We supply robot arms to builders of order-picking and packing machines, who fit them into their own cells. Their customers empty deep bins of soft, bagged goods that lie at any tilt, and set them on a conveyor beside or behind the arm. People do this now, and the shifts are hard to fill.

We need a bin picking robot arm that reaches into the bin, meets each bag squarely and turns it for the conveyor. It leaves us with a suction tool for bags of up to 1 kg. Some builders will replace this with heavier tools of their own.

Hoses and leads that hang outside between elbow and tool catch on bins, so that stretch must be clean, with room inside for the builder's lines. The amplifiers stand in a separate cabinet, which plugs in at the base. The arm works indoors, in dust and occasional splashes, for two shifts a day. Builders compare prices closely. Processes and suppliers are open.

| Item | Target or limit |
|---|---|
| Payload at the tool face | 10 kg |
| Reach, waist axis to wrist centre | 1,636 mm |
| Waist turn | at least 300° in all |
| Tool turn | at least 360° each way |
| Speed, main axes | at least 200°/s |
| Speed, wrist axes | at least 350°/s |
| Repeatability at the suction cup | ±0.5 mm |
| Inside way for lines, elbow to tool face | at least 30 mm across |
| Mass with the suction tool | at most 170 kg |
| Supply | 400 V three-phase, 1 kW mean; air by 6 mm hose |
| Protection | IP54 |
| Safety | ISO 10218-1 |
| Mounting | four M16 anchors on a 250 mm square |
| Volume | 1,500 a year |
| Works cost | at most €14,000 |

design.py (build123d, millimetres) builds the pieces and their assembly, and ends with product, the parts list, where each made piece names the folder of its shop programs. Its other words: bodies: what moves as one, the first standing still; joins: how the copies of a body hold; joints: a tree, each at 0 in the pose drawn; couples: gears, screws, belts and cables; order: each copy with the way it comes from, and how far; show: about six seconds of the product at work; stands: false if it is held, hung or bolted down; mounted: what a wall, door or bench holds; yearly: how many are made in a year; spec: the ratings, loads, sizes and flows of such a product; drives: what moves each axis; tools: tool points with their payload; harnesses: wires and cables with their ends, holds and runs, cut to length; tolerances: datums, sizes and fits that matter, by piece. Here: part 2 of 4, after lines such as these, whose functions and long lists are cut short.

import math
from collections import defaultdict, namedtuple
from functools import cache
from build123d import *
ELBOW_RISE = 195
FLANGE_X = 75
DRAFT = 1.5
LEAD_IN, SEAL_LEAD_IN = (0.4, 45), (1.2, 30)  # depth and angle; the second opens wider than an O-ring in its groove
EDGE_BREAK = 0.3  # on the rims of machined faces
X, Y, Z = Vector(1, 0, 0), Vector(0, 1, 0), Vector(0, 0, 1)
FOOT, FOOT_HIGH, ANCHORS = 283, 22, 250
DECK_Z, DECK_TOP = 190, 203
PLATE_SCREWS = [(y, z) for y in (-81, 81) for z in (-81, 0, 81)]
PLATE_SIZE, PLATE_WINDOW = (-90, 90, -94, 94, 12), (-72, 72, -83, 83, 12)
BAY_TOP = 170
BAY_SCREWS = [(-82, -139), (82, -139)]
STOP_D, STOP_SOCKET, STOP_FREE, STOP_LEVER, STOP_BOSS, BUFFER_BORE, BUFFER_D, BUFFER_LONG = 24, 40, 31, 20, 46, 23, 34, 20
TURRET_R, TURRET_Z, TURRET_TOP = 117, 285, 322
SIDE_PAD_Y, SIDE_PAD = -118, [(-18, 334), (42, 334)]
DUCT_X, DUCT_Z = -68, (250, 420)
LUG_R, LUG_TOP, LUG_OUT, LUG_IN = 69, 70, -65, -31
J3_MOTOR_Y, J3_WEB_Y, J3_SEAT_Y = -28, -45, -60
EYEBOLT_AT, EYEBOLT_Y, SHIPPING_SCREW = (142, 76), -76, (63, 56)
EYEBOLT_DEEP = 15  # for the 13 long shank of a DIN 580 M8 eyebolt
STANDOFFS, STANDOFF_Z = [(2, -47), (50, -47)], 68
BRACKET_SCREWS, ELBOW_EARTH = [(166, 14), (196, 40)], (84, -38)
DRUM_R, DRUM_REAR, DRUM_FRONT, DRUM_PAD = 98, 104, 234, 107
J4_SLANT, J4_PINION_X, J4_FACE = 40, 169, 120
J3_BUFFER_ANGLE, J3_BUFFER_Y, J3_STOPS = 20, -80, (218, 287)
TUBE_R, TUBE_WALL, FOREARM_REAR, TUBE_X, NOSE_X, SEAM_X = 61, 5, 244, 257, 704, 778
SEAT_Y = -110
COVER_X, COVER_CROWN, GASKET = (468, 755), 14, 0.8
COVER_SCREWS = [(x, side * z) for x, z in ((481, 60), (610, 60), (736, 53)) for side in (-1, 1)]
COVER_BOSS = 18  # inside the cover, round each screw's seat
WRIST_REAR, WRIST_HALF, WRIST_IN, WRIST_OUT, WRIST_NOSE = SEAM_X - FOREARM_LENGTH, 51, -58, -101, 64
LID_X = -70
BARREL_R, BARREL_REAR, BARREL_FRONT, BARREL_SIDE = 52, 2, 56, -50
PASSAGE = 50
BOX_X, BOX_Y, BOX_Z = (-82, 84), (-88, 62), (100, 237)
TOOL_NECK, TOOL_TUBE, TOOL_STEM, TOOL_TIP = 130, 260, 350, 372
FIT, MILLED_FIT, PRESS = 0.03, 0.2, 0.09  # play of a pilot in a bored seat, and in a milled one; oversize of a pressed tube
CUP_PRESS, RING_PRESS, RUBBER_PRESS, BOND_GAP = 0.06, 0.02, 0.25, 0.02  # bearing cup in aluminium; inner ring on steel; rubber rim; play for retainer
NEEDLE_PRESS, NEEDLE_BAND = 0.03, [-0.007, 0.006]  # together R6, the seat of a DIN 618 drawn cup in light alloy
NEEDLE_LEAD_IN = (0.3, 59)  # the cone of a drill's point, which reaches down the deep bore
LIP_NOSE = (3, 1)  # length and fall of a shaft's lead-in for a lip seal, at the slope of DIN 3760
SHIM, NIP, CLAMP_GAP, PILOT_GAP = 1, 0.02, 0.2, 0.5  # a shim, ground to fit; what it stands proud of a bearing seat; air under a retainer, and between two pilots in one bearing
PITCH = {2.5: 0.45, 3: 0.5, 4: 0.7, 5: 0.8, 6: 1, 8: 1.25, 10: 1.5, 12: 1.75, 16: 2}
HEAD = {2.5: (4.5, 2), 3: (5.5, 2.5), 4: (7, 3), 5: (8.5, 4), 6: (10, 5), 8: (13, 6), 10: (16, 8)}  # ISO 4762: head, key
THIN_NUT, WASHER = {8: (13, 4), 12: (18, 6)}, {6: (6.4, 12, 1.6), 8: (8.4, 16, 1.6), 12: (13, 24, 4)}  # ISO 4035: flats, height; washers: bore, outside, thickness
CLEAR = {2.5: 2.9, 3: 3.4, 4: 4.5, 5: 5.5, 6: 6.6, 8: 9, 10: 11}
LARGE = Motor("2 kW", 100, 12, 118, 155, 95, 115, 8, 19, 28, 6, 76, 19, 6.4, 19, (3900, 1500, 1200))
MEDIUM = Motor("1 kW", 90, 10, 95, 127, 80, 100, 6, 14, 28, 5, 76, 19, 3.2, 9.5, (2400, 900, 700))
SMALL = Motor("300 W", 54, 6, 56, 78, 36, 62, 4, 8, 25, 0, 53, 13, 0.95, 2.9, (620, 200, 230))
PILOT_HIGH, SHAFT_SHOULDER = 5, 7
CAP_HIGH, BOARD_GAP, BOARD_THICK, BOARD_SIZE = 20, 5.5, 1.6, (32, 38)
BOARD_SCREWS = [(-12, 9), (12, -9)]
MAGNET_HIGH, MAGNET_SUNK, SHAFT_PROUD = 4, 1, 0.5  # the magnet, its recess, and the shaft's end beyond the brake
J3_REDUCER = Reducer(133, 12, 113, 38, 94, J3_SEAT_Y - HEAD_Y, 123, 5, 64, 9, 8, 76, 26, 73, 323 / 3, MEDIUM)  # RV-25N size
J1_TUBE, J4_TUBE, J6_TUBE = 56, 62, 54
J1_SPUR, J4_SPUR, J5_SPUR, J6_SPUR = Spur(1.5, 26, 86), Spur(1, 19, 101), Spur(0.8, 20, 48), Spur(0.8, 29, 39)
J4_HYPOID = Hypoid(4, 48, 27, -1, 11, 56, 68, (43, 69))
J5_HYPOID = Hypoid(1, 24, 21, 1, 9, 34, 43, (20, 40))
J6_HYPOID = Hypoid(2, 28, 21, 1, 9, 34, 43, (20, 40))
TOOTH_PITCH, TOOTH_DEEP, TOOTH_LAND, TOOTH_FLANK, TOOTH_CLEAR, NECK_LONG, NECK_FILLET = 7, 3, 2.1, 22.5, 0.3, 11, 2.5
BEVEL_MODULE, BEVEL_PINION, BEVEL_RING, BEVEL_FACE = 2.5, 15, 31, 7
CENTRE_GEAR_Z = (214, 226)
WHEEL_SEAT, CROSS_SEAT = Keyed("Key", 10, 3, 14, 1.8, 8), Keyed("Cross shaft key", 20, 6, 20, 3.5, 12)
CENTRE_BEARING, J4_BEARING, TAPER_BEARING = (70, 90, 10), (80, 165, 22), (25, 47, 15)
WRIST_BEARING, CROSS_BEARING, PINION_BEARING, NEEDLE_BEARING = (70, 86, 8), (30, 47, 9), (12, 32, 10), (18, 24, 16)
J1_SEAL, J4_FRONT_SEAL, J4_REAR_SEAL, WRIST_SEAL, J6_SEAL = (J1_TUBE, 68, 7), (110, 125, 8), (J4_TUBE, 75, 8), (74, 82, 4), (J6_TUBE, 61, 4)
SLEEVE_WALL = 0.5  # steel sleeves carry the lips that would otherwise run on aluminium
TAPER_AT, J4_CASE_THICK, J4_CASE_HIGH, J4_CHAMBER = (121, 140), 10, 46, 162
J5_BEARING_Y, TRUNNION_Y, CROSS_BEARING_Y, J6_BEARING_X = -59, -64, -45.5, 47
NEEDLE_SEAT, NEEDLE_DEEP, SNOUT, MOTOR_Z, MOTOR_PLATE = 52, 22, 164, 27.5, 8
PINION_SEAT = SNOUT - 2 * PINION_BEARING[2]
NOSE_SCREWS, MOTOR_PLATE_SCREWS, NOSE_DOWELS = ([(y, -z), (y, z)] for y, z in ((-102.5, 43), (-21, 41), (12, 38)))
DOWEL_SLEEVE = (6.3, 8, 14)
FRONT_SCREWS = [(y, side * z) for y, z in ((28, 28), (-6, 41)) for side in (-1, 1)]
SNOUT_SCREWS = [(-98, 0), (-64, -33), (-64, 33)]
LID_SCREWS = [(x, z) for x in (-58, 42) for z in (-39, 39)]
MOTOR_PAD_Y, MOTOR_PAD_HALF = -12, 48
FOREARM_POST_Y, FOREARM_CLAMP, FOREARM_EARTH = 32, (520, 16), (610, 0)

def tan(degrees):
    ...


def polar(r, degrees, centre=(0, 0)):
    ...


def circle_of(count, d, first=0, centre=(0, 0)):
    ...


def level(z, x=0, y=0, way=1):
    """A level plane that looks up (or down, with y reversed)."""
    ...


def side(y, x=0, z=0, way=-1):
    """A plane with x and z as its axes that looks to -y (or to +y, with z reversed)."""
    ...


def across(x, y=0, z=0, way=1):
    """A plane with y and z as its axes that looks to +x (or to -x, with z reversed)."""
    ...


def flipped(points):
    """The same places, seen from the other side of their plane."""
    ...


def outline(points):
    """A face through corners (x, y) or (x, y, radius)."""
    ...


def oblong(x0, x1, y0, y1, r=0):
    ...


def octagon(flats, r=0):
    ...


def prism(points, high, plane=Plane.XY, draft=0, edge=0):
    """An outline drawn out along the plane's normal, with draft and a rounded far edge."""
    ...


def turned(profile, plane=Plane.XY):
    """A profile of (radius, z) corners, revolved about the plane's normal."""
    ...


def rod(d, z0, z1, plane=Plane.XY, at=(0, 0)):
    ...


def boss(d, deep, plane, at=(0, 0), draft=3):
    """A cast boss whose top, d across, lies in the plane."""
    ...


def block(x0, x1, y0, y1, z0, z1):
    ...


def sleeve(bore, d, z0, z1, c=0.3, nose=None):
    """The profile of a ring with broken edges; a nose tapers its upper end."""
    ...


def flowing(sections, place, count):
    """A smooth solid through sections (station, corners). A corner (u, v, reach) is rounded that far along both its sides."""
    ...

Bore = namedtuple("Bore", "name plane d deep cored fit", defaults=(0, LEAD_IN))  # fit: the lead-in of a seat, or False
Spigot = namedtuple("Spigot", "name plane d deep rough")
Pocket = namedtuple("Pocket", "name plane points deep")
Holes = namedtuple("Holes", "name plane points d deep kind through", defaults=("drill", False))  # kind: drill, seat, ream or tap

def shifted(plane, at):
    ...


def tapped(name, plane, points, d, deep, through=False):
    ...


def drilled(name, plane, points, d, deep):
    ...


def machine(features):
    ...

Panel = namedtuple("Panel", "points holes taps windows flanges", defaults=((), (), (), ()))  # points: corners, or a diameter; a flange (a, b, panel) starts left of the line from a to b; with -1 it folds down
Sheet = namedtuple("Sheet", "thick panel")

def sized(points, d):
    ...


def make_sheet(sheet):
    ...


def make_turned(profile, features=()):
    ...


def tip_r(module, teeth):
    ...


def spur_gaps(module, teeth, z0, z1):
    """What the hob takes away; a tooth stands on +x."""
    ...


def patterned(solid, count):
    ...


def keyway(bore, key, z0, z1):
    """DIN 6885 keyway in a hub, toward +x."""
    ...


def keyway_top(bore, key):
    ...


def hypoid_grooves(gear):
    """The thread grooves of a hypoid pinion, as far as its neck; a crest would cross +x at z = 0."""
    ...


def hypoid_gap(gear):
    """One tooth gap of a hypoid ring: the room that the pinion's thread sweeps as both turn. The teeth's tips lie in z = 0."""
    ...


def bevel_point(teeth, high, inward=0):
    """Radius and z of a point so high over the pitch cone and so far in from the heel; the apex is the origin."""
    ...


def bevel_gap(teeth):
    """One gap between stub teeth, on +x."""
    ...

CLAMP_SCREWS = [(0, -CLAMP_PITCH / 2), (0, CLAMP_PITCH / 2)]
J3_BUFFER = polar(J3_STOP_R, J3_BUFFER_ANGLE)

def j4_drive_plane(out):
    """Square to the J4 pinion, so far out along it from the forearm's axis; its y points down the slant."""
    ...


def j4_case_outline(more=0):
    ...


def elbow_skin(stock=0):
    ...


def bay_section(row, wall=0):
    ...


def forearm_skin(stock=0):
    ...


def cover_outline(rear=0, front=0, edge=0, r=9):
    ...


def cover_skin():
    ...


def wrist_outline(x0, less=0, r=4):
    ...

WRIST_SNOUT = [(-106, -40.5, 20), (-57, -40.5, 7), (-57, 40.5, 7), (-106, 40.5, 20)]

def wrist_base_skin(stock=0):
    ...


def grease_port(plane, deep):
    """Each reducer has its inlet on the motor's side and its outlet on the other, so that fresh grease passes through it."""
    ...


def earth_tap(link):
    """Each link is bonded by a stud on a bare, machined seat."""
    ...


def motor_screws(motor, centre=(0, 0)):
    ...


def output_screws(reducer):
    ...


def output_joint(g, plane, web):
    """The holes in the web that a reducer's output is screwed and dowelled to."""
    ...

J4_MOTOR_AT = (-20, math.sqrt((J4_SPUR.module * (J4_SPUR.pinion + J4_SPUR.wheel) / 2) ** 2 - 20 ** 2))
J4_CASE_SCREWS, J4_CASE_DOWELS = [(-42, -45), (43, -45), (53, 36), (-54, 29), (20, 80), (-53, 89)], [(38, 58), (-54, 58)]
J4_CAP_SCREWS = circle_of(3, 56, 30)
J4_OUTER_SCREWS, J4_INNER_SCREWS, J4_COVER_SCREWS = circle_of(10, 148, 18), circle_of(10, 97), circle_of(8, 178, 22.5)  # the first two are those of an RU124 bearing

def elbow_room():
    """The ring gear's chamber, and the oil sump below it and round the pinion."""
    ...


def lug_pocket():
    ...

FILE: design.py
ELBOW_CUTS = [
    Bore("J3 output seat", side(LUG_OUT), J3_REDUCER.output, J3_SEAT_Y - LUG_OUT, 0, SEAL_LEAD_IN),
    *output_joint(J3_REDUCER, side(J3_SEAT_Y), J3_WEB_Y - J3_SEAT_Y),
    Holes("J3 stop pin", side(J3_BUFFER_Y), [J3_BUFFER], STOP_D, STOP_SOCKET + 1, "ream"),
    tapped("eyebolt", side(EYEBOLT_Y), [EYEBOLT_AT], 8, EYEBOLT_DEEP),
    tapped("shipping brace", side(LUG_OUT), [SHIPPING_SCREW], 8, 10),
    Bore("motor pilot", side(J3_MOTOR_Y, way=1), MEDIUM.pilot, J3_MOTOR_Y - J3_WEB_Y, 0, SEAL_LEAD_IN),
    Bore("way for the input gear", side(J3_WEB_Y, way=1), 36, J3_WEB_Y - J3_SEAT_Y + 1, 0, False),
    tapped("motor screws", side(J3_MOTOR_Y, way=1), motor_screws(MEDIUM) + flipped(BRACKET_SCREWS), 6, 13),
    Bore("J4 bearing seat", across(DRUM_FRONT, 0, ELBOW_RISE), J4_BEARING[1], DRUM_FRONT - FOREARM_REAR + J4_BEARING[2], 132),
    Bore("way for the ring gear", across(FOREARM_REAR - J4_BEARING[2], 0, ELBOW_RISE), 2 * J4_HYPOID.outer + 2, 24, 132, False),
    tapped("J4 bearing screws", across(FOREARM_REAR - J4_BEARING[2], 0, ELBOW_RISE), J4_OUTER_SCREWS, 5, 15.5),
    Bore("rear cover seat", across(DRUM_REAR, 0, ELBOW_RISE, -1), J4_CHAMBER, 9, J4_CHAMBER - 6, SEAL_LEAD_IN),
    tapped("rear cover screws", across(DRUM_REAR, 0, ELBOW_RISE, -1), J4_COVER_SCREWS, 5, 12.5),
    Bore("room for the spur wheel", j4_drive_plane(J4_FACE), 108, 18, 0, False),
    Holes("room for the motor pinion", j4_drive_plane(J4_FACE), [J4_MOTOR_AT], 28, 17, "seat"),
    Holes("way for the hypoid pinion", j4_drive_plane(J4_FACE - 18), [(0, 0)], 28, 42, "seat"),
    tapped("drive housing screws", j4_drive_plane(J4_FACE), J4_CASE_SCREWS, 5, 13.5),
    Holes("drive housing dowels", j4_drive_plane(J4_FACE), J4_CASE_DOWELS, 5, 10, "ream"),
    Holes("standoff and earth seats", level(LUG_TOP + 1), [*STANDOFFS, ELBOW_EARTH], 16, LUG_TOP + 1 - STANDOFF_Z, "seat"),
    tapped("standoff screws", level(STANDOFF_Z), STANDOFFS, 6, 12),
    earth_tap("elbow"),
    tapped("equipment holes", level(ELBOW_RISE + DRUM_PAD), [(x, y) for x in (118, 154) for y in (-20, 20)], 8, 12),
    tapped("equipment holes", side(-DRUM_R, 125, ELBOW_RISE), [(0, z) for z in (-30, -10, 10, 30)], 6, 13),
]
LUG_HOLES, J3_GREASE = [(82, -30), (138, 8), (138, 32)], across(-LUG_R, -40, 0, -1)
ELBOW_HOLES = [drilled("drain and tooling holes", side(LUG_OUT), LUG_HOLES, 6.6, 12), *grease_port(J3_GREASE, 31)]


def make_elbow_housing():
    with BuildPart() as part:
        add(elbow_skin())
        add([elbow_room(), lug_pocket()], mode=Mode.SUBTRACT)
        machine(ELBOW_CUTS + ELBOW_HOLES)
    return part.part


def j4_boss_outline(more=0):
    return [(-33 - more, -33 - more, 30 + more), (33 + more, -33 - more, 30 + more), (33 + more, 28 + more / 20, 18), (-33 - more, 28 + more / 20, 18)]


def j4_drive_housing_skin(stock=0):
    with BuildPart() as part:
        add(prism(j4_case_outline(), J4_CASE_THICK - 1 + stock, level(-stock), draft=2, edge=2))
        loft([outline(j4_boss_outline(more)).moved(level(z).location) for z, more in ((5, 16), (J4_CASE_HIGH + stock, -0.4 * stock))])
        add(prism(oblong(-27, 27, -27, 27, 6), 5 + stock, level(J4_CASE_THICK - 5, *J4_MOTOR_AT), draft=2))
    return part.part


J4_CASE_CUTS = [
    Bore("inner bearing seat", level(0, way=-1), TAPER_BEARING[1] - CUP_PRESS, TAPER_AT[0] + TAPER_BEARING[2] - J4_FACE),
    Bore("shoulder", level(TAPER_AT[0] + TAPER_BEARING[2] - J4_FACE, way=-1), 41, 5, 0, False),
    Holes("dowels", level(0, way=-1), flipped(J4_CASE_DOWELS), 5, J4_CASE_THICK, "ream", True),
    drilled("screws", level(0, way=-1), flipped(J4_CASE_SCREWS), CLEAR[5], J4_CASE_THICK),
    Bore("outer bearing seat", level(J4_CASE_HIGH), TAPER_BEARING[1] - CUP_PRESS, J4_FACE + J4_CASE_HIGH - TAPER_AT[1]),
    Bore("motor pilot", level(J4_CASE_THICK, *J4_MOTOR_AT), SMALL.pilot, J4_CASE_THICK + 1, 0, SEAL_LEAD_IN),
    tapped("motor screws", level(0, way=-1), flipped(motor_screws(SMALL, J4_MOTOR_AT)), 4, J4_CASE_THICK, True),
    tapped("cap screws", level(J4_CASE_HIGH), J4_CAP_SCREWS, 3, 7),
    Holes("screw seats", level(J4_CASE_THICK + 4), J4_CASE_SCREWS, 9.5, 6, "seat"),
]


def make_j4_drive_housing():
    with BuildPart() as part:
        add(j4_drive_housing_skin())
        machine(J4_CASE_CUTS)
    return part.part


# ---- Forearm
GEAR_ROOM, SNOUT_ROOM = ([(y, -42, 21), (-42, -42, 11), (-42, 42, 11), (y, 42, 21)] for y in (-104.5, -107))
WINDOW_EDGE = [(487, -55.5, 12), (664, -55.5), (678, -58), (NOSE_X, -58)]
WINDOW = WINDOW_EDGE + flipped(WINDOW_EDGE[::-1])


@cache
def forearm_room(stock=0):
    rows = [(452, 56, -52, 56, 48), (464, 62, -76, 62, 34), (476, 64, -102, 64, 16), (500, 64, -104, 65, 12), (660, 64, -104, 65, 12), (695, 63, -104, 65, 12), (716, 61, -104, 62.5, 12)]
    with BuildPart() as room:
        add(flowing([(row[0], bay_section(row, TUBE_WALL)) for row in rows], lambda x, y, z: (x, y, z), 30))
        add(prism([(x + 9 * (x == NOSE_X), *rest) for x, *rest in WINDOW], 105, side(-24)))
        add([block(NOSE_X + 2, 800, -150, 90, -90, 90), block(NOSE_X - stock, 800, -150, MOTOR_PAD_Y, -MOTOR_PAD_HALF, MOTOR_PAD_HALF)], mode=Mode.SUBTRACT)
        loft([outline([(MOTOR_PAD_Y + 3, -half, 6), (far, -half, 42), (far, half, 42), (MOTOR_PAD_Y + 3, half, 6)]).moved(across(x).location) for x, far, half in ((NOSE_X - 4, 52, 54), (758, 45, 46))])
        add(turned([(0, 264), (TUBE_R - TUBE_WALL - 3, 264, 4), (TUBE_R - TUBE_WALL, 290), (TUBE_R - TUBE_WALL, 480), (0, 480)], across(0)))
        add([boss(16, 32 + stock, side(FOREARM_POST_Y - stock), at) for at in (FOREARM_CLAMP, FOREARM_EARTH)], mode=Mode.SUBTRACT)
    return room.part


FOREARM_CUTS = [
    Spigot("bearing spigot", across(FOREARM_REAR - 6, way=-1), J4_BEARING[0], 6, 2 * TUBE_R),
    Spigot("seal track", across(FOREARM_REAR, way=-1), J4_FRONT_SEAL[0] - 2 * SLEEVE_WALL, TUBE_X - FOREARM_REAR, 2 * TUBE_R),
    Bore("guard tube seat", across(FOREARM_REAR - 6, way=-1), J4_TUBE, 28, J4_TUBE - 6),
    tapped("ring gear screws", across(FOREARM_REAR, way=-1), J4_INNER_SCREWS, 5, 12.5),
    Pocket("gear room", across(SEAM_X), GEAR_ROOM, SEAM_X - NOSE_X + 1),
    Pocket("snout room", across(SEAM_X), SNOUT_ROOM, SNOUT + WRIST_REAR + 10),
    Bore("hose passage", across(SEAM_X), PASSAGE, SEAM_X - NOSE_X + 1, PASSAGE - 6, False),
    Holes("wrist screws and dowel sleeves", across(SEAM_X), NOSE_SCREWS, DOWEL_SLEEVE[1], SEAM_X - NOSE_X, "ream", True),
    drilled("motor plate screws", across(SEAM_X - 12), MOTOR_PLATE_SCREWS, 6, SEAM_X - NOSE_X - 12),
    Holes("screw seats", across(SEAM_X), MOTOR_PLATE_SCREWS, 10, 12, "seat"),
    tapped("wrist screws", across(SEAM_X), FRONT_SCREWS, 6, 12),
    Holes("wrist dowels", across(SEAM_X), NOSE_DOWELS, 5, 10, "ream"),
    tapped("cover screws", side(SEAT_Y), COVER_SCREWS, 4, 8),
    tapped("harness clamp", side(FOREARM_POST_Y), [FOREARM_CLAMP], 5, 10),
    earth_tap("forearm"),
]
DRIVER_WAY = across(458, way=-1)  # two plugged holes in the bay's rear wall let a long driver reach the wrist screws
DRIVER_HOLES = [tapped("plugs", DRIVER_WAY, NOSE_SCREWS, 8, 18), drilled("driver ways", DRIVER_WAY, NOSE_SCREWS, 8 - PITCH[8], 32)]


def make_forearm():
    with BuildPart() as part:
        add(forearm_skin())
        add(forearm_room(), mode=Mode.SUBTRACT)
        machine(FOREARM_CUTS + DRIVER_HOLES)
    return part.part


def cover_room():
    with BuildPart() as room:
        loft([outline(cover_outline(*row)).moved(level(z).location) for z, *row in ((-4, 18, 30, 10.5), (5, 20, 34, 11.5), (COVER_CROWN - 4, 36, 64, 22))], ruled=True)
        add([boss(COVER_BOSS, COVER_CROWN, level(-4, way=-1), at) for at in COVER_SCREWS], mode=Mode.SUBTRACT)
    return room.part


COVER_CUTS = [drilled("screws", level(0, way=-1), COVER_SCREWS, CLEAR[4], 4), Holes("screw seats", level(COVER_CROWN), COVER_SCREWS, 13, COVER_CROWN - 3, "seat")]


def make_forearm_cover():
    with BuildPart() as part:
        add(cover_skin())
        add(cover_room(), mode=Mode.SUBTRACT)
        machine(COVER_CUTS)
    return part.part


# ---- Wrist
J5_RING_Y, J6_RING_Y = -77, -93
PINION_LIFT = J5_HYPOID.tip - TOOTH_DEEP + TOOTH_CLEAR
WRIST_PINIONS = [(J5_RING_Y - PINION_LIFT, -J5_HYPOID.offset), (J6_RING_Y + PINION_LIFT, J6_HYPOID.offset)]
WRIST_CENTRES = J5_SPUR.module * (J5_SPUR.pinion + J5_SPUR.wheel) / 2
WRIST_MOTORS = [(y + math.sqrt(WRIST_CENTRES ** 2 - (MOTOR_Z - abs(z)) ** 2), math.copysign(MOTOR_Z, z)) for y, z in WRIST_PINIONS]
RETAINER_SCREWS, NEEDLE_MOUTH = circle_of(8, 94, 22.5), across(-NEEDLE_SEAT - NEEDLE_DEEP, way=-1)
NEEDLE_SEATS = [Bore("needle bearing seat", shifted(NEEDLE_MOUTH, at), NEEDLE_BEARING[1] - NEEDLE_PRESS, NEEDLE_DEEP, 0, NEEDLE_LEAD_IN) for at in flipped(WRIST_PINIONS)]
WRIST_BASE_CUTS = [
    Bore("J5 bearing seat", side(WRIST_IN, way=1), WRIST_BEARING[1] + BOND_GAP, WRIST_BEARING[2] + 1, 74),
    Bore("shoulder", side(J5_BEARING_Y - WRIST_BEARING[2], way=1), 80, 4, 74, False),
    tapped("retainer screws", side(WRIST_IN, way=1), RETAINER_SCREWS, 3, 8),
    Bore("gear room", side(WRIST_OUT), 90, 31, 74, False),
    tapped("cover screws", side(WRIST_OUT), LID_SCREWS, 4, 8),
    *(Bore("pinion bearing seat", across(-SNOUT, y, z, -1), PINION_BEARING[1], SNOUT - PINION_SEAT + SHIM - NIP) for y, z in WRIST_PINIONS),
    Holes("ways for the needle bearings", across(-PINION_SEAT, way=-1), flipped(WRIST_PINIONS), 26, PINION_SEAT - NEEDLE_SEAT - NEEDLE_DEEP, "seat"),
    Holes("ways for the pinions", NEEDLE_MOUTH, flipped(WRIST_PINIONS), 20, 46, "seat"),
    tapped("bearing plate screws", across(-SNOUT, way=-1), SNOUT_SCREWS, 5, 14),
    Bore("hose passage", across(WRIST_REAR, way=-1), PASSAGE, 15, 0, False),
    tapped("forearm screws", across(WRIST_REAR, way=-1), NOSE_SCREWS, 6, 15),
    drilled("forearm screws", across(WRIST_REAR, way=-1), FRONT_SCREWS, CLEAR[6], 14),
    Holes("dowels", across(WRIST_REAR, way=-1), NOSE_DOWELS, 5, 9, "ream"),
    Holes("screw seats", across(WRIST_REAR + 14), FRONT_SCREWS, 14, 4, "seat"),
]
WRIST_DRAIN = level(-WRIST_HALF, 20, (J5_RING_Y + J6_RING_Y) / 2, -1)  # with J4 turned over, it vents the oil room while that is filled
WRIST_BASE_HOLES = [tapped("oil drain", WRIST_DRAIN, [(0, 0)], 8, 14, True)]


def make_wrist_base():
    with BuildPart() as part:
        add(wrist_base_skin())
        machine(WRIST_BASE_CUTS + NEEDLE_SEATS + WRIST_BASE_HOLES)
    return part.part


LID_THICK, LID_PLUG = 8, (-28, 0)
WRIST_COVER_CUTS = [drilled("screws", level(0, way=-1), LID_SCREWS, CLEAR[4], LID_THICK), tapped("oil plug", level(LID_THICK), [LID_PLUG], 8, LID_THICK, True),
                    Holes("screw seats", level(LID_THICK), LID_SCREWS, 8, LID_THICK - 3, "seat")]


def wrist_cover_skin(stock=0):
    with BuildPart() as part:
        loft([outline(wrist_outline(LID_X + less / 4, less)).moved(level(z).location) for z, less in ((-stock, 0), (3, 0.2), (LID_THICK, 6))], ruled=True)
    return part.part


def wrist_cover_room():
    return boss(56, LID_THICK, level(3.5, 12), draft=20)  # over the cross shaft's nut


def make_wrist_cover():
    with BuildPart() as part:
        add(wrist_cover_skin())
        add(wrist_cover_room(), mode=Mode.SUBTRACT)
        machine(WRIST_COVER_CUTS)
    return part.part


def wrist_housing_skin(stock=0):
    with BuildPart() as part:
        add(turned([(0, BARREL_REAR), (BARREL_R - 3, BARREL_REAR), (BARREL_R - 3, BARREL_REAR + 1), (BARREL_R, BARREL_REAR + 10, 10), (BARREL_R, BARREL_FRONT + stock),
                    (0, BARREL_FRONT + stock)], across(0)))
        add(turned([(0, 27.5), (43, 29, 5), (44, -BARREL_SIDE + 2), (40, -BARREL_SIDE + 3), (40, -TRUNNION_Y + stock), (0, -TRUNNION_Y + stock)], side(0)))
    return part.part


J5_RING_SCREWS, WRIST_PILOT = circle_of(8, 58, 22.5), WRIST_BEARING[0] - BOND_GAP
WRIST_HOUSING_CUTS = [
    Spigot("bearing seat", side(TRUNNION_Y), WRIST_PILOT, J5_BEARING_Y - TRUNNION_Y, 84),
    Spigot("seal track", side(J5_BEARING_Y), WRIST_SEAL[0] - 2 * SLEEVE_WALL, BARREL_SIDE - J5_BEARING_Y, 118),
    Bore("cross shaft bearing seat", side(TRUNNION_Y), CROSS_BEARING[1], CROSS_BEARING_Y - TRUNNION_Y),
    Bore("room for the bevel pinion", side(CROSS_BEARING_Y), 43, 15, 0, False),
    tapped("ring gear screws", side(TRUNNION_Y), J5_RING_SCREWS, 4, 10.5),
    Bore("J6 bearing seat", across(BARREL_FRONT), WRIST_BEARING[1] + BOND_GAP, BARREL_FRONT - J6_BEARING_X, 74),
    Bore("room for the bevel ring", across(J6_BEARING_X), 81, 36, 46, False),
    Bore("guard tube seat", across(11), J6_TUBE, 10, 46),
    tapped("retainer screws", across(BARREL_FRONT), RETAINER_SCREWS, 3, 8),
]


def make_wrist_housing():
    with BuildPart() as part:
        add(wrist_housing_skin())
        machine(WRIST_HOUSING_CUTS)
    return part.part


# ---- Gears
def toothed(profile, module, teeth, z0, z1, features=(), more=()):
    with BuildPart() as part:
        add(turned(profile))
        if more:
            add(list(more), mode=Mode.SUBTRACT)
        if features:
            machine(features)
        add(spur_gaps(module, teeth, z0, z1), mode=Mode.SUBTRACT)
    return part.part


J1_PINION_TEETH, PINION_TEETH, J4_WHEEL_TEETH, WHEEL_TEETH = (23, 38), (14, 25), (106, 115), (180, 189)
J1_PINION_PROFILE = [(LARGE.shaft / 2 + 0.4, SHAFT_SHOULDER), (16, SHAFT_SHOULDER), (16, J1_PINION_TEETH[0]), *((tip_r(*J1_SPUR[:2]), z) for z in J1_PINION_TEETH),
                     (13, J1_PINION_TEETH[1]), (13, LARGE.reach + 0.5), (LARGE.shaft / 2, LARGE.reach + 0.5), (LARGE.shaft / 2, SHAFT_SHOULDER + 0.4)]


def make_j1_pinion():
    return toothed(J1_PINION_PROFILE, *J1_SPUR[:2], *J1_PINION_TEETH, more=[keyway(LARGE.shaft, LARGE.key, 0, 30)])


CENTRE_GEAR_SCREWS, J1_INPUT_PILOT, CENTRE_GEAR_SEAT = circle_of(8, 88), 66, CENTRE_BEARING[0] + RING_PRESS
CENTRE_GEAR_PROFILE = [(29.5, DECK_TOP), (34.6, DECK_TOP), (CENTRE_GEAR_SEAT / 2, DECK_TOP + 0.4), (CENTRE_GEAR_SEAT / 2, DECK_TOP + 10), (38, DECK_TOP + 10), (38, CENTRE_GEAR_Z[0]),
                       *((tip_r(*J1_SPUR[::2]), z) for z in CENTRE_GEAR_Z), (J1_INPUT_PILOT / 2 + 0.4, CENTRE_GEAR_Z[1]),
                       *((J1_INPUT_PILOT / 2, CENTRE_GEAR_Z[1] - deep) for deep in (0.4, 3.5)), (29.5, CENTRE_GEAR_Z[1] - 3.5)]
CENTRE_GEAR_CUTS = [drilled("screws", level(CENTRE_GEAR_Z[0], way=-1), CENTRE_GEAR_SCREWS, CLEAR[5], 12), Holes("screw seats", level(CENTRE_GEAR_Z[0], way=-1), CENTRE_GEAR_SCREWS, 10, 5.5, "seat")]


def make_j1_centre_gear():
    return toothed(CENTRE_GEAR_PROFILE, *J1_SPUR[::2], *CENTRE_GEAR_Z, CENTRE_GEAR_CUTS)


PINION_BORE, PINION_HUB, SET_SCREW_Z = SMALL.shaft + BOND_GAP, 13.6, 10.5
MOTOR_PINION_CUTS = [tapped("set screw", across(PINION_HUB / 2, 0, SET_SCREW_Z), [(0, 0)], 3, 3.4, True)]


def motor_pinion_profile(spur):
    bore = PINION_BORE / 2
    return [(bore + 0.3, SHAFT_SHOULDER), (PINION_HUB / 2, SHAFT_SHOULDER), (PINION_HUB / 2, PINION_TEETH[0]), *((tip_r(*spur[:2]), z) for z in PINION_TEETH),
            (bore, PINION_TEETH[1]), (bore, SHAFT_SHOULDER + 0.3)]


def make_motor_pinion(spur):
    return toothed(motor_pinion_profile(spur), *spur[:2], *PINION_TEETH, MOTOR_PINION_CUTS)


def wrist_wheel_profile(spur):
    bore = WHEEL_SEAT.seat / 2
    return [(bore + 0.4, SNOUT), (8.5, SNOUT), (8.5, WHEEL_TEETH[0]), *((tip_r(*spur[::2]), z) for z in WHEEL_TEETH), (bore, WHEEL_TEETH[1]), (bore, SNOUT + 0.4)]


def make_wrist_wheel(spur):
    return toothed(wrist_wheel_profile(spur), *spur[::2], *WHEEL_TEETH, more=[keyway(WHEEL_SEAT.seat, WHEEL_SEAT.key, SNOUT, WHEEL_TEETH[1])])


def neck_r(gear):
    return gear.tip - TOOTH_DEEP - 0.1


def hypoid_head(gear):
    """The threaded end of a hypoid pinion and the neck that its tool runs out in."""
    start, end = gear.thread
    return [(0, start), (gear.tip - 1, start), (gear.tip, start + 1), (gear.tip, end), *((neck_r(gear), z, NECK_FILLET) for z in (end, end + NECK_LONG)), (gear.tip, end + NECK_LONG)]


def nut_end(keyed, z):
    """A keyed seat whose hub ends at z, a relief under the washer, and the nut's thread."""
    r, core, washer = keyed.nut / 2, round(keyed.nut / 2 - 0.7 * PITCH[keyed.nut], 1), z + WASHER[keyed.nut][2] - 0.1
    tip = washer + THIN_NUT[keyed.nut][1] + 1
    return [(keyed.seat / 2, z - 1), (core, z - 1), (core, washer), (r, washer), (r, tip - 0.7), (r - 0.7, tip), (0, tip)]


def keyseat(keyed, z):
    return Pocket("keyseat", Plane((keyed.seat / 2, 0, z), Z, X), oblong(-keyed.long / 2, keyed.long / 2, -keyed.key / 2, keyed.key / 2, keyed.key / 2), keyed.deep)


J4_PINION_SEAT, J4_NUT_THREAD = TAPER_BEARING[0] - 0.01, (154, 163)  # the nut draws both cones tight on a spacer, which is ground to give the preload
J4_PINION_PROFILE = [*hypoid_head(J4_HYPOID), (J4_HYPOID.tip, J4_WHEEL_TEETH[0], 3), *((tip_r(*J4_SPUR[::2]), z) for z in J4_WHEEL_TEETH), (15.5, J4_WHEEL_TEETH[1]), (15.5, TAPER_AT[0]),
                     (J4_PINION_SEAT / 2, TAPER_AT[0]), (J4_PINION_SEAT / 2, J4_NUT_THREAD[0] - 3), (11.3, J4_NUT_THREAD[0] - 3), (11.3, J4_NUT_THREAD[0]), (12.5, J4_NUT_THREAD[0]),
                     (12.5, J4_NUT_THREAD[1] - 1), (11.5, J4_NUT_THREAD[1]), (0, J4_NUT_THREAD[1])]


def make_j4_hypoid_pinion():
    return toothed(J4_PINION_PROFILE, *J4_SPUR[::2], *J4_WHEEL_TEETH, more=hypoid_grooves(J4_HYPOID))


WHEEL_KEY_Z, CROSS_KEY_Z = SNOUT + 12, -77.5
WRIST_PINION_CUTS = [keyseat(WHEEL_SEAT, WHEEL_KEY_Z)]


def wrist_pinion_profile(gear):
    """The shank runs in a needle bearing close behind the mesh; a pair of angular bearings at its far end takes the thrust."""
    seat = PINION_BEARING[0] / 2
    return [*hypoid_head(gear), (gear.tip, PINION_SEAT), (seat, PINION_SEAT), (seat, SNOUT - 0.9), (seat - 0.4, SNOUT - 0.5), (WHEEL_SEAT.seat / 2, SNOUT - 0.5), *nut_end(WHEEL_SEAT, WHEEL_TEETH[1])]


def make_wrist_pinion(gear):
    with BuildPart() as part:
        add(turned(wrist_pinion_profile(gear)))
        add(hypoid_grooves(gear), mode=Mode.SUBTRACT)
        machine(WRIST_PINION_CUTS)
    return part.part


def ring_rim(gear, back, floor):
    return [(gear.outer, back), (gear.outer, 0), (gear.inner, 0), (gear.inner, floor)]


def make_ring_gear(gear, profile, features=(), more=()):
    with BuildPart() as part:
        add(make_turned(profile, features))
        if more:
            add(list(more), mode=Mode.SUBTRACT)
        add(patterned(hypoid_gap(gear), gear.teeth), mode=Mode.SUBTRACT)
    return part.part


J4_RING_X = J4_PINION_X + J4_HYPOID.tip - TOOTH_DEEP + TOOTH_CLEAR
J4_RING_BACK = J4_RING_X - FOREARM_REAR + J4_BEARING[2] + SHIM
J4_RING_PROFILE = [(32, J4_RING_BACK - 6), (39.6, J4_RING_BACK - 6), (40, J4_RING_BACK - 5.6), (40, J4_RING_BACK), (56, J4_RING_BACK), (56, -13), *ring_rim(J4_HYPOID, -13, -4), (32, -4)]
J4_RING_CUTS = [drilled("screws", level(-4), J4_INNER_SCREWS, CLEAR[5], -4 - J4_RING_BACK), Holes("screw seats", level(-4), J4_INNER_SCREWS, 10, 189 - J4_RING_X - 4, "seat")]
J5_RING_BACK, J5_RING_END = J5_RING_Y - J5_BEARING_Y + WRIST_BEARING[2] + SHIM, J5_RING_Y - TRUNNION_Y + PILOT_GAP - NIP
J5_RING_PROFILE = [(21, J5_RING_END), (34.6, J5_RING_END), (WRIST_PILOT / 2, J5_RING_END + 0.4), (WRIST_PILOT / 2, J5_RING_BACK), (37.5, J5_RING_BACK), (37.5, -6.5), *ring_rim(J5_HYPOID, -6.5, -3.5), (21, -3.5)]
J5_RING_CUTS = [drilled("screws", level(-3.5), J5_RING_SCREWS, CLEAR[4], -3.5 - J5_RING_END), Holes("screw seats", level(-3.5), J5_RING_SCREWS, 7.5, 4.5, "seat")]
CROSS_PACK_Y = CROSS_BEARING_Y - 2 * CROSS_BEARING[2]
J6_RING_HUB, J6_RING_TOP, J6_RING_NUT, J6_RING_BORE = 34, CROSS_PACK_Y - SHIM - J6_RING_Y, 3, CROSS_SEAT.seat / 2
J6_RING_PROFILE = [(13, -7.5), *ring_rim(J6_HYPOID, -7.5, -3.5), (J6_RING_HUB / 2, -3.5), (J6_RING_HUB / 2, J6_RING_TOP), (J6_RING_BORE + 0.4, J6_RING_TOP), (J6_RING_BORE, J6_RING_TOP - 0.4),
                   (J6_RING_BORE, J6_RING_NUT), (13, J6_RING_NUT)]


def make_j4_ring_gear():
    return make_ring_gear(J4_HYPOID, J4_RING_PROFILE, J4_RING_CUTS)


def make_j5_ring_gear():
    return make_ring_gear(J5_HYPOID, J5_RING_PROFILE, J5_RING_CUTS)


def make_j6_ring_gear():
    return make_ring_gear(J6_HYPOID, J6_RING_PROFILE, more=[keyway(CROSS_SEAT.seat, CROSS_SEAT.key, -8, J6_RING_TOP)])


def bevel_rim(teeth):
    """The tips of a bevel gear's teeth at heel and toe."""
    return [bevel_point(teeth, 0.8 * BEVEL_MODULE, inward) for inward in (0, BEVEL_FACE)]


def make_bevel(teeth, profile, features):
    with BuildPart() as part:
        add(make_turned(profile, features))
        add(patterned(bevel_gap(teeth), teeth), mode=Mode.SUBTRACT)
    return part.part


(PINION_HEEL, PINION_TOE), (RING_HEEL, RING_TOE) = bevel_rim(BEVEL_PINION), bevel_rim(BEVEL_RING)
CROSS_SHAFT_PROFILE = [*flipped(nut_end(CROSS_SEAT, -J6_RING_NUT - J6_RING_Y))[::-1], (J6_RING_BORE, CROSS_PACK_Y + 0.5), (14.6, CROSS_PACK_Y + 0.5), (15, CROSS_PACK_Y + 0.9), (15, CROSS_BEARING_Y),
                       (16.25, CROSS_BEARING_Y), (16.25, -40), PINION_HEEL, PINION_TOE, (0, PINION_TOE[1])]

CROSS_SHAFT_CUTS = [keyseat(CROSS_SEAT, CROSS_KEY_Z)]
TOOL_DOWEL_ANGLE = 13
FLANGE_SCREWS, TOOL_SCREWS, TOOL_DOWEL = circle_of(6, 61, 30), circle_of(6, 61), [polar(30.5, TOOL_DOWEL_ANGLE)]
FLANGE_BACK = J6_BEARING_X + WRIST_BEARING[2] / 2
BEVEL_BACK, BEVEL_END = SHIM - J6_BEARING_X, PILOT_GAP - FLANGE_BACK
BEVEL_RING_PROFILE = [(PASSAGE / 2, BEVEL_END), (34.6, BEVEL_END), (WRIST_PILOT / 2, BEVEL_END + 0.4), (WRIST_PILOT / 2, BEVEL_BACK), (37.5, BEVEL_BACK), (37.5, -21.3), RING_HEEL, RING_TOE,
                      (J6_SEAL[1] / 2 + 0.4, -19), (J6_SEAL[1] / 2, -20), (J6_SEAL[1] / 2, -27), (28, -27), (28, -35), (PASSAGE / 2, -35)]
BEVEL_RING_CUTS = [tapped("flange screws", level(BEVEL_END, way=-1), FLANGE_SCREWS, 4, 10.5)]


def make_cross_shaft():
    return make_bevel(BEVEL_PINION, CROSS_SHAFT_PROFILE, CROSS_SHAFT_CUTS)


def make_bevel_ring():
    return make_bevel(BEVEL_RING, BEVEL_RING_PROFILE, BEVEL_RING_CUTS)


# ---- Turned pieces
FLANGE_PROFILE = [(PASSAGE / 2, FLANGE_BACK), (34.6, FLANGE_BACK), (WRIST_PILOT / 2, FLANGE_BACK + 0.4), (WRIST_PILOT / 2, 55), (37, 55), (37, 64.5), (36, 66.5),
                  (36, FLANGE_X - 0.5), (35.5, FLANGE_X), (PASSAGE / 2 + 0.5, FLANGE_X), (PASSAGE / 2, FLANGE_X - 0.5)]
FLANGE_CUTS = [drilled("screws", level(FLANGE_X), FLANGE_SCREWS, CLEAR[4], FLANGE_X - FLANGE_BACK), Holes("screw seats", level(FLANGE_X), FLANGE_SCREWS, 7.5, 13, "seat"),
               tapped("tool screws", level(FLANGE_X), TOOL_SCREWS, 4, 9), Holes("tool dowel", level(FLANGE_X), TOOL_DOWEL, 4, 6, "ream")]
RETAINER_PROFILE = [(39.75, -1), (42.7, -1), (43 - FIT / 2, -0.7), (43 - FIT / 2, CLAMP_GAP), (50.5, CLAMP_GAP), (50.5, 3), (43.75, 3), (43.75, 6.5), (43.25, 7), (41.4, 7), (41, 6.3), (41, 2), (39.75, 2)]
RETAINER_CUTS = [drilled("screws", level(3), RETAINER_SCREWS, CLEAR[3], 3)]
SEAL_RING_PROFILE = [(63, 0), (82 - EDGE_BREAK, 0), (82, EDGE_BREAK), (82, 3.5 - EDGE_BREAK), (82 - EDGE_BREAK, 3.5), (69.4, 3.5), (69, 10), (67, 12),
                     (56 + EDGE_BREAK, 12), (56, 12 - EDGE_BREAK), (56, 9), (62.5, 9), (62.5, 0.8)]
SEAL_RING_CUTS = [drilled("screws", level(3.5), J4_OUTER_SCREWS, CLEAR[5], 3.5)]
REAR_COVER_R = (J4_CHAMBER - MILLED_FIT) / 2
REAR_COVER_PROFILE = [(32, -5), (95, -5), (96, -4), (96, 0), (REAR_COVER_R, 0), (REAR_COVER_R, 3), (J4_CHAMBER / 2 - 1.5, 3), (J4_CHAMBER / 2 - 1.5, 5.7), (REAR_COVER_R, 5.7),
                      (REAR_COVER_R, 7.3), (REAR_COVER_R - 0.4, 8), (37.9, 8), (37.5, 7.3), (37.5, -1), (32, -1)]
REAR_COVER_CUTS = [drilled("screws", level(-5, way=-1), J4_COVER_SCREWS, CLEAR[5], 5), tapped("oil plugs", level(-5, way=-1), [(0, -64), (0, 64)], 8, 13, True)]
J1_TUBE_PROFILE = sleeve(PASSAGE, J1_TUBE + PRESS, DECK_Z - 3, TURRET_TOP + 3, 0.8)
J4_TUBE_PROFILE = sleeve(56, J4_TUBE + PRESS, DRUM_REAR - 7, 264, 0.8)
J6_TUBE_PROFILE = sleeve(PASSAGE, J6_TUBE + PRESS, BARREL_REAR, 34, 0.6, LIP_NOSE)
INNER_SPACER_PROFILE = sleeve(TAPER_BEARING[0] + 0.2, 31, 0, TAPER_AT[1] - TAPER_AT[0] - TAPER_BEARING[2])
STOP_PIN_R = STOP_D / 2 - FIT  # bonded in, so that a bent one comes out
STOP_PIN_PROFILE = [(0, -STOP_SOCKET), (STOP_PIN_R - 1, -STOP_SOCKET), (STOP_PIN_R, 2 - STOP_SOCKET), (STOP_PIN_R, STOP_FREE - 1), (STOP_PIN_R - 1, STOP_FREE), (0, STOP_FREE)]
TOOL_BRACKET_PROFILE = [(3, FLANGE_X - 3), (24.5, FLANGE_X - 3), ((PASSAGE - FIT) / 2, FLANGE_X - 2.5), ((PASSAGE - FIT) / 2, FLANGE_X), (46, FLANGE_X), (46, FLANGE_X + 5), (37, FLANGE_X + 9),
                        (26, FLANGE_X + 9), (26, FLANGE_X + 28), (21, FLANGE_X + 31), (21, TOOL_NECK - 6), (16, TOOL_NECK), (8, TOOL_NECK), (8, TOOL_NECK - 20), (7, TOOL_NECK - 20), (7, TOOL_NECK - 26), (2.5, TOOL_NECK - 26),
                        (2.5, FLANGE_X + 6), (3, FLANGE_X + 6)]
TOOL_BRACKET_CUTS = [drilled("screws", level(FLANGE_X, way=-1), TOOL_SCREWS, CLEAR[4], 9), Holes("dowel", level(FLANGE_X, way=-1), flipped(TOOL_DOWEL), 4, 6, "ream")]
TOOL_TUBE_PROFILE = [(4.25, TOOL_NECK - 17), (6.7, TOOL_NECK - 17), (8, TOOL_NECK - 15.7), (8, TOOL_NECK - 4), (6.5, TOOL_NECK - 4), (6.5, TOOL_NECK), (14, TOOL_NECK), (14, TOOL_TUBE - 1), (13, TOOL_TUBE),
                     (5, TOOL_TUBE), (5, TOOL_TUBE - 16), (4.25, TOOL_TUBE - 16)]


def make_tool_flange():
    return make_turned(FLANGE_PROFILE, FLANGE_CUTS)


def make_wrist_retainer():
    return make_turned(RETAINER_PROFILE, RETAINER_CUTS)


def make_j4_seal_ring():
    return make_turned(SEAL_RING_PROFILE, SEAL_RING_CUTS)


def make_j4_rear_cover():
    return make_turned(REAR_COVER_PROFILE, REAR_COVER_CUTS)


def make_tool_bracket():
    return make_turned(TOOL_BRACKET_PROFILE, TOOL_BRACKET_CUTS)


# ---- Sheet pieces
def flap(a, b, long, r=3, **more):
    return a, b, Panel([(0, 0), (math.dist(a, b), 0), (math.dist(a, b), long, r), (0, long, r)], **more)


SOCKETS, SOCKET_SCREWS, BATTERY_AT, BATTERY_SCREWS = [(-14, 60), (-14, -8)], [(x, y) for x in (-51.5, 51.5) for y in (-16, 16)], (0, -68), [(-52, 0), (52, 0)]  # room for 16B hoods, 58 over their levers
AIR_INLET, EARTH_AT = (57, 40), (55, 0)
CONNECTOR_PLATE = Sheet(4, Panel(oblong(*PLATE_SIZE), [*sized(PLATE_SCREWS, CLEAR[5]), (*BATTERY_AT, 12), (*AIR_INLET, 16.5)],
                                 sized([(x + u, y + v) for x, y in SOCKETS for u, v in SOCKET_SCREWS] + [(u, BATTERY_AT[1]) for u, _ in BATTERY_SCREWS] + [EARTH_AT], 4),
                                 [oblong(x - 43, x + 43, y - 17.5, y + 17.5, 3) for x, y in SOCKETS]))
PLATE_GASKET = Sheet(GASKET, Panel(oblong(*PLATE_SIZE), sized(PLATE_SCREWS, 6), windows=[oblong(*PLATE_WINDOW)]))
COVER_GASKET = Sheet(GASKET, Panel(cover_outline(), sized(COVER_SCREWS, CLEAR[4]), windows=[oblong(WINDOW[0][0], NOSE_X, WINDOW[0][1], WINDOW[-1][1], 12)]))
WRIST_GASKET = Sheet(GASKET, Panel(wrist_outline(LID_X), [*sized(LID_SCREWS, CLEAR[4]), (0, 0, 90)]))
BAY_WALL, BAY_SLANT = BAY_TOP - FOOT_HIGH - 4, [polar(long, 130, (116, 127)) for long in (103, 0, 81 / math.sin(math.radians(130)))]
BAY_COVER = Sheet(2, Panel([(-136, 103), (-92, 103, 6), (-71, 124, 6), (-71, 151, 18), (71, 151, 8), (71, 140, 3), (100, 111, 3), *BAY_SLANT[1:], (-136, 208)], sized(flipped(BAY_SCREWS), CLEAR[5]),
                           flanges=[flap((-134, 208), (46, 208), BAY_WALL),
                                    ((-136, 105), (-136, 206), Panel([(0, 0), (101, 0), (101, 3), (105, 3), (105, BAY_WALL, 3), (40, BAY_WALL, 3), (0, BAY_WALL - 50, 3)])),
                                    (BAY_SLANT[0], BAY_SLANT[1], Panel([(0, 0), (103, 0), (103, BAY_WALL - 50, 3), (66, BAY_WALL, 3), (0, BAY_WALL, 3)]))]))
HOLDER_AT, SIDE_HOLDER_AT = (-30, 0), (12, 301)
CONDUIT_PLATE = Sheet(4, Panel([(9, -40, 8), (9, 40, 8), (-9, 40, 8), (-9, 21, 4), (-44, 21, 4), (-44, -21, 4), (-9, -21, 4), (-9, -40, 8)], sized(CLAMP_SCREWS, CLEAR[6]), [(*HOLDER_AT, 4)]))
SIDE_BRACKET = Sheet(4, Panel([(-28, 343, 8), (-28, 325, 8), (0, 325, 4), (0, 288, 4), (24, 288, 4), (24, 325, 4), (52, 325, 8), (52, 343, 8)], sized(SIDE_PAD, CLEAR[6]), [(*SIDE_HOLDER_AT, 4)]))
DUCT_LONG, DUCT_HIGH = DUCT_Z[1] - DUCT_Z[0] + 24, 21
DUCT_SIDE = Panel(oblong(0, DUCT_LONG, 0, DUCT_HIGH - 6))
DUCT_FOOT = Panel([(0, 0), (DUCT_LONG, 0), (DUCT_LONG, 16, 4), (0, 16, 4)], sized([(12, 8), (DUCT_LONG - 12, 8)], 6))
DUCT_WALL = DUCT_SIDE._replace(flanges=[((0, DUCT_HIGH - 6), (DUCT_LONG, DUCT_HIGH - 6), DUCT_FOOT, -1)])
CABLE_COVER = Sheet(1.5, Panel(oblong(-28.5, 28.5, 0, DUCT_LONG), flanges=[((-28.5, 0), (-28.5, DUCT_LONG), DUCT_WALL), ((28.5, DUCT_LONG), (28.5, 0), DUCT_WALL)]))
GLAND_X, GLANDS = 235, [(-110, 66), (-80, 28)]
ELBOW_BRACKET = Sheet(3, Panel([(84, -66, 3), (228, -16), (GLAND_X - 3, -16), (GLAND_X - 3, 56), (176, 56, 8)], sized(BRACKET_SCREWS, CLEAR[6]), flanges=[
    ((GLAND_X - 3, 56), (GLAND_X - 3, -16), Panel([(0, 0), (72, 0), (72, 10), (106, 22, 6), (106, 52, 8), (44, 68, 8), (14, 98, 10), (-30, 98, 12), (-30, 58, 10), (0, 42, 4)],
                                                  [(56 - z, J3_MOTOR_Y - 3 - y, d) for (y, z), d in zip(GLANDS, (20.5, 16.5))]))]))
EJECTOR_Y, POST_Y = -70, 8
POST_SCREWS = [(x, POST_Y + 18) for x in (-8, 8)]
ELBOW_CLAMPS, EJECTOR_SCREWS = [(12, -69), (52, -26)], [(-64, EJECTOR_Y), (-4, EJECTOR_Y)]
BOX_SCREWS, BOX_SCREW_Z = ([-55, 30], [-70, 15]), 113  # along the far side; across the rear
TRAY_NEAR, TRAY_FAR = BOX_Y[0] + 2.5, BOX_Y[1] - 7.5
TRAY = Sheet(3, Panel([(-74.5, TRAY_NEAR), (80, TRAY_NEAR, 4), (80, -12, 4), (48, -12, 6), (48, TRAY_FAR), (-74.5, TRAY_FAR)],
                      sized(STANDOFFS, CLEAR[6]) + sized(ELBOW_CLAMPS + POST_SCREWS, CLEAR[5]), sized(EJECTOR_SCREWS, 3),
                      flanges=[flap((-70, TRAY_FAR), (48, TRAY_FAR), 16, taps=[(x + 70, BOX_SCREW_Z - BOX_Z[0] - 6, 3) for x in BOX_SCREWS[0]]),
                               flap((-74.5, TRAY_NEAR), (-74.5, TRAY_FAR - 4.5), 16, taps=[(y - TRAY_NEAR, BOX_SCREW_Z - BOX_Z[0] - 6, 3) for y in BOX_SCREWS[1]])]))
BOX_WALL, BOX_LONG = BOX_Z[1] - BOX_Z[0] - 3, BOX_X[1] - BOX_X[0] - 4.5
VALVE_BOX = Sheet(1.5, Panel(oblong(BOX_X[0] + 3, BOX_X[1], 3 - BOX_Y[1], -3 - BOX_Y[0]), flanges=[
    ((BOX_X[0] + 4.5, -3 - BOX_Y[0]), (BOX_X[1], -3 - BOX_Y[0]), Panel([(0, 0), (BOX_LONG, 0), (BOX_LONG, BOX_WALL, 2), (-4.5, BOX_WALL, 2), (-4.5, 2), (0, 2)])),
    ((BOX_X[1], 3 - BOX_Y[1]), (BOX_X[0] + 4.5, 3 - BOX_Y[1]), Panel([(0, 0), (BOX_LONG, 0), (BOX_LONG, 2), (BOX_LONG + 4.5, 2), (BOX_LONG + 4.5, BOX_WALL, 2), (0, BOX_WALL, 2)],
                                                                     [(BOX_X[1] - x, BOX_Z[1] - 3 - BOX_SCREW_Z, 4) for x in BOX_SCREWS[0]])),
    flap((BOX_X[0] + 3, 4.5 - BOX_Y[1]), (BOX_X[0] + 3, -4.5 - BOX_Y[0]), BOX_WALL, 2, holes=[(BOX_Y[1] - 4.5 - y, BOX_Z[1] - 3 - BOX_SCREW_Z, 4) for y in BOX_SCREWS[1]])]))
J4_POST = Sheet(3, Panel([(-18, -BOX_Z[0] - 9), (-18, 7 - ELBOW_RISE, 6), (18, 7 - ELBOW_RISE, 6), (18, -BOX_Z[0] - 9)], holes=[(0, 15 - ELBOW_RISE, CLEAR[5])],
                         flanges=[flap((-18, -BOX_Z[0] - 9), (18, -BOX_Z[0] - 9), 21, holes=[(x + 18, y - POST_Y - 6, CLEAR[5]) for x, y in POST_SCREWS])]))
CLAMP_RING = Sheet(3, Panel(MEDIUM.pilot - 1, [(0, 0, 48), *sized(output_screws(J3_REDUCER), 8.5)]))  # spreads the J3 output screws' load on the aluminium
PINION_CAP = Sheet(2, Panel(j4_boss_outline(), sized(J4_CAP_SCREWS, CLEAR[3])))
BEARING_PLATE = Sheet(8, Panel(WRIST_SNOUT, sized(WRIST_PINIONS, 26)))
BEARING_PLATE_CUTS = [drilled("screws", level(BEARING_PLATE.thick), SNOUT_SCREWS, CLEAR[5], BEARING_PLATE.thick)]
MOTOR_PLATE_EDGE = [(-109.5, -54.5, 6), (-28, -54.5, 6), (-12, -48, 6), (-12, -28, 4), (-28, -20, 8)]
MOTOR_PLATE_SHEET, MOTOR_SIDE = Sheet(MOTOR_PLATE, Panel(MOTOR_PLATE_EDGE + flipped(MOTOR_PLATE_EDGE[::-1]))), level(0, way=-1)
# The pilots are blind, so that they open to the oil side only by the pinions' holes, which lie inside the gear room
MOTOR_PLATE_CUTS = [*(Bore("motor pilot", level(0, *at, -1), SMALL.pilot, PILOT_HIGH + 0.5, 0, SEAL_LEAD_IN) for at in WRIST_MOTORS),
                    Holes("ways for the pinions", level(PILOT_HIGH + 0.5, way=-1), flipped(WRIST_MOTORS), 27, 3, "seat"),
                    tapped("motor screws", MOTOR_SIDE, flipped([p for at in WRIST_MOTORS for p in motor_screws(SMALL, at)]), 4, MOTOR_PLATE, True),
                    tapped("plate screws", MOTOR_SIDE, MOTOR_PLATE_SCREWS, 5, MOTOR_PLATE, True),
                    Holes("dowel sleeves", MOTOR_SIDE, NOSE_SCREWS, DOWEL_SLEEVE[1], MOTOR_PLATE, "ream", True)]
SHIMS = {name: Sheet(SHIM, Panel(d, [(0, 0, bore), *sized(screws, CLEAR[5])])) for name, bore, d, screws in (
    ("J4 shim", J4_BEARING[0] + 0.4, 112, J4_INNER_SCREWS), ("Wrist shim", WRIST_BEARING[0] + 0.4, 75, []), ("J6 ring shim", CROSS_SEAT.seat + 0.4, J6_RING_HUB, []),
    ("Cross bearing shim", 42, CROSS_BEARING[1] - 0.4, []), ("Pinion shim", 26, PINION_BEARING[1] - 0.4, []))}


def make_plate(sheet, features):
    with BuildPart() as part:
        add(make_sheet(sheet))
        machine(features)
    return part.part


# ---- Encoders
def cap_screws(flats):
    return [(way * (flats / 2 - 5.5), 0) for way in (-1, 1)]


SOCKET_Z, SOCKET_D, GROMMET_THICK, GROMMET_PRESS = -BOARD_GAP - BOARD_THICK - 5, 8, 3, 0.4
SHUT_OFF = 4  # lean of the faces on which the mould's core meets its cavity


def cap_slot(more=0):
    """The slot for the socket's grommet, from the cap's rim."""
    half, floor = 6.2 + more, SOCKET_Z + GASKET - 6.2 - more
    foot = half * tan(45 - SHUT_OFF / 2)
    mouth = foot + (more / 2 - floor) * tan(SHUT_OFF)
    return [(-mouth, more / 2), (-foot, floor, half - 0.2), (foot, floor, half - 0.2), (mouth, more / 2)]


def cap_gasket(flats):
    return Sheet(GASKET, Panel(octagon(flats, 5), sized(cap_screws(flats), CLEAR[3]), windows=[oblong(-16, 16, -14, 14, 3)]))


GROMMET = Sheet(GROMMET_THICK, Panel(cap_slot(GROMMET_PRESS), [(0, SOCKET_Z + GASKET, SOCKET_D - GROMMET_PRESS)]))


def cap_outside(flats):
    return prism(octagon(flats, 5), CAP_HIGH, level(0, way=-1), draft=DRAFT, edge=2)


def cap_inside(flats):
    """What the mould's core forms: the hollow, the socket's slot and the screw holes."""
    with BuildPart() as room:
        add(prism(octagon(flats - 4, 3), CAP_HIGH - 2, level(0, way=-1), draft=DRAFT, edge=0.6))
        add([boss(8, CAP_HIGH, level(0), at, 1) for at in cap_screws(flats)], mode=Mode.SUBTRACT)
        add([boss(CLEAR[3], CAP_HIGH, level(-CAP_HIGH, way=-1), at, 0.6) for at in cap_screws(flats)])
        add(prism(cap_slot(), 6, side(flats / 2 + 1)) & cap_outside(flats))
    return room.part


def make_encoder_cap(flats):
    with BuildPart() as part:
        add(cap_outside(flats))
        add(cap_inside(flats), mode=Mode.SUBTRACT)
    return part.part


def make_encoder_board():
    with BuildPart() as part:
        with BuildSketch():
            RectangleRounded(*BOARD_SIZE, 4)
            with Locations(*BOARD_SCREWS):
                Circle(2.7 / 2, mode=Mode.SUBTRACT)
        extrude(amount=BOARD_THICK)
    return part.part


def make_encoder_socket(flats):
    with BuildPart() as part:
        add(block(-5, 5, 8, 19, SOCKET_Z - 5, SOCKET_Z + 5))
        add(rod(SOCKET_D, 19, flats / 2 + 8, side(0, 0, SOCKET_Z, 1)))
        add(rod(9.8, 19, flats / 2 + 0.3 - GROMMET_THICK, side(0, 0, SOCKET_Z, 1)))
        add(rod(6.5, flats / 2 + 1, flats / 2 + 8, side(0, 0, SOCKET_Z, 1)), mode=Mode.SUBTRACT)
    return part.part


# ---- Bought motors and reducers
def o_ring_groove(d, z):
    return [(d / 2 - FIT / 2, z - 1.35), (d / 2 - 1.5, z - 1.35), (d / 2 - 1.5, z + 1.35), (d / 2 - FIT / 2, z + 1.35)]


def make_stator(m):
    r, pilot = m.square * 0.26, (m.pilot - FIT) / 2
    with BuildPart() as part:
        add(prism(oblong(-m.square / 2, m.square / 2, -m.square / 2, m.square / 2, m.screw), m.flange, level(0, way=-1)))
        add(prism(octagon(m.pcd - HEAD[m.screw][0] - 2.2, 3), m.stator - m.flange, level(-m.flange, way=-1)))
        add(turned([(0, 0), (pilot, 0), *o_ring_groove(m.pilot, 2.4), (pilot, PILOT_HIGH - 0.4), (pilot - 0.4, PILOT_HIGH), (0, PILOT_HIGH)]))
        add(turned([(0, -m.stator), (r + 0.5, -m.stator), (r + 0.5, -m.flange), (m.shaft / 2 + 2.05, -m.flange), (m.shaft / 2 + 2.05, PILOT_HIGH), (0, PILOT_HIGH)]), mode=Mode.SUBTRACT)
        machine([drilled("screws", level(0), motor_screws(m), CLEAR[m.screw], m.flange)])
    return part.part


def end_screw(m):
    return tapped("end screw", level(m.reach), [(0, 0)], m.key, 14)


def make_rotor(m):
    """A recess in the shaft's rear end centres the encoder's magnet."""
    r, shaft, end = m.square * 0.26, m.shaft / 2, m.length + SHAFT_PROUD
    with BuildPart() as part:
        add(turned([(0, MAGNET_SUNK - end), (3 + BOND_GAP, MAGNET_SUNK - end), (3 + BOND_GAP, -end), (shaft, -end), (shaft, 4 - m.stator), (r, 4 - m.stator), (r, -m.flange - 4), (shaft + 2, -m.flange - 4), (shaft + 2, SHAFT_SHOULDER),
                    (shaft - 0.005, SHAFT_SHOULDER), (shaft - 0.005, m.reach - 0.5), (shaft - 0.5, m.reach), (0, m.reach)]))
        if m.key:
            add(block(0, keyway_top(m.shaft, m.key) - 0.3, 0.01 - m.key / 2, m.key / 2 - 0.01, SHAFT_SHOULDER + 2, m.reach - 2))
            machine([end_screw(m)])
        else:
            add(block(shaft - 0.5, shaft, -shaft, shaft, SHAFT_SHOULDER + 1, m.reach), mode=Mode.SUBTRACT)
    return part.part


def brake_taps(m):
    return [tapped("cap", level(-m.length, way=-1), cap_screws(m.cap), 3, 6), tapped("board", level(-m.length - BOARD_GAP, way=-1), flipped(BOARD_SCREWS), 2.5, 5.5)]


def power_socket(m):
    return Vector(0, m.square / 2 + 8, -(m.stator + m.length) / 2)
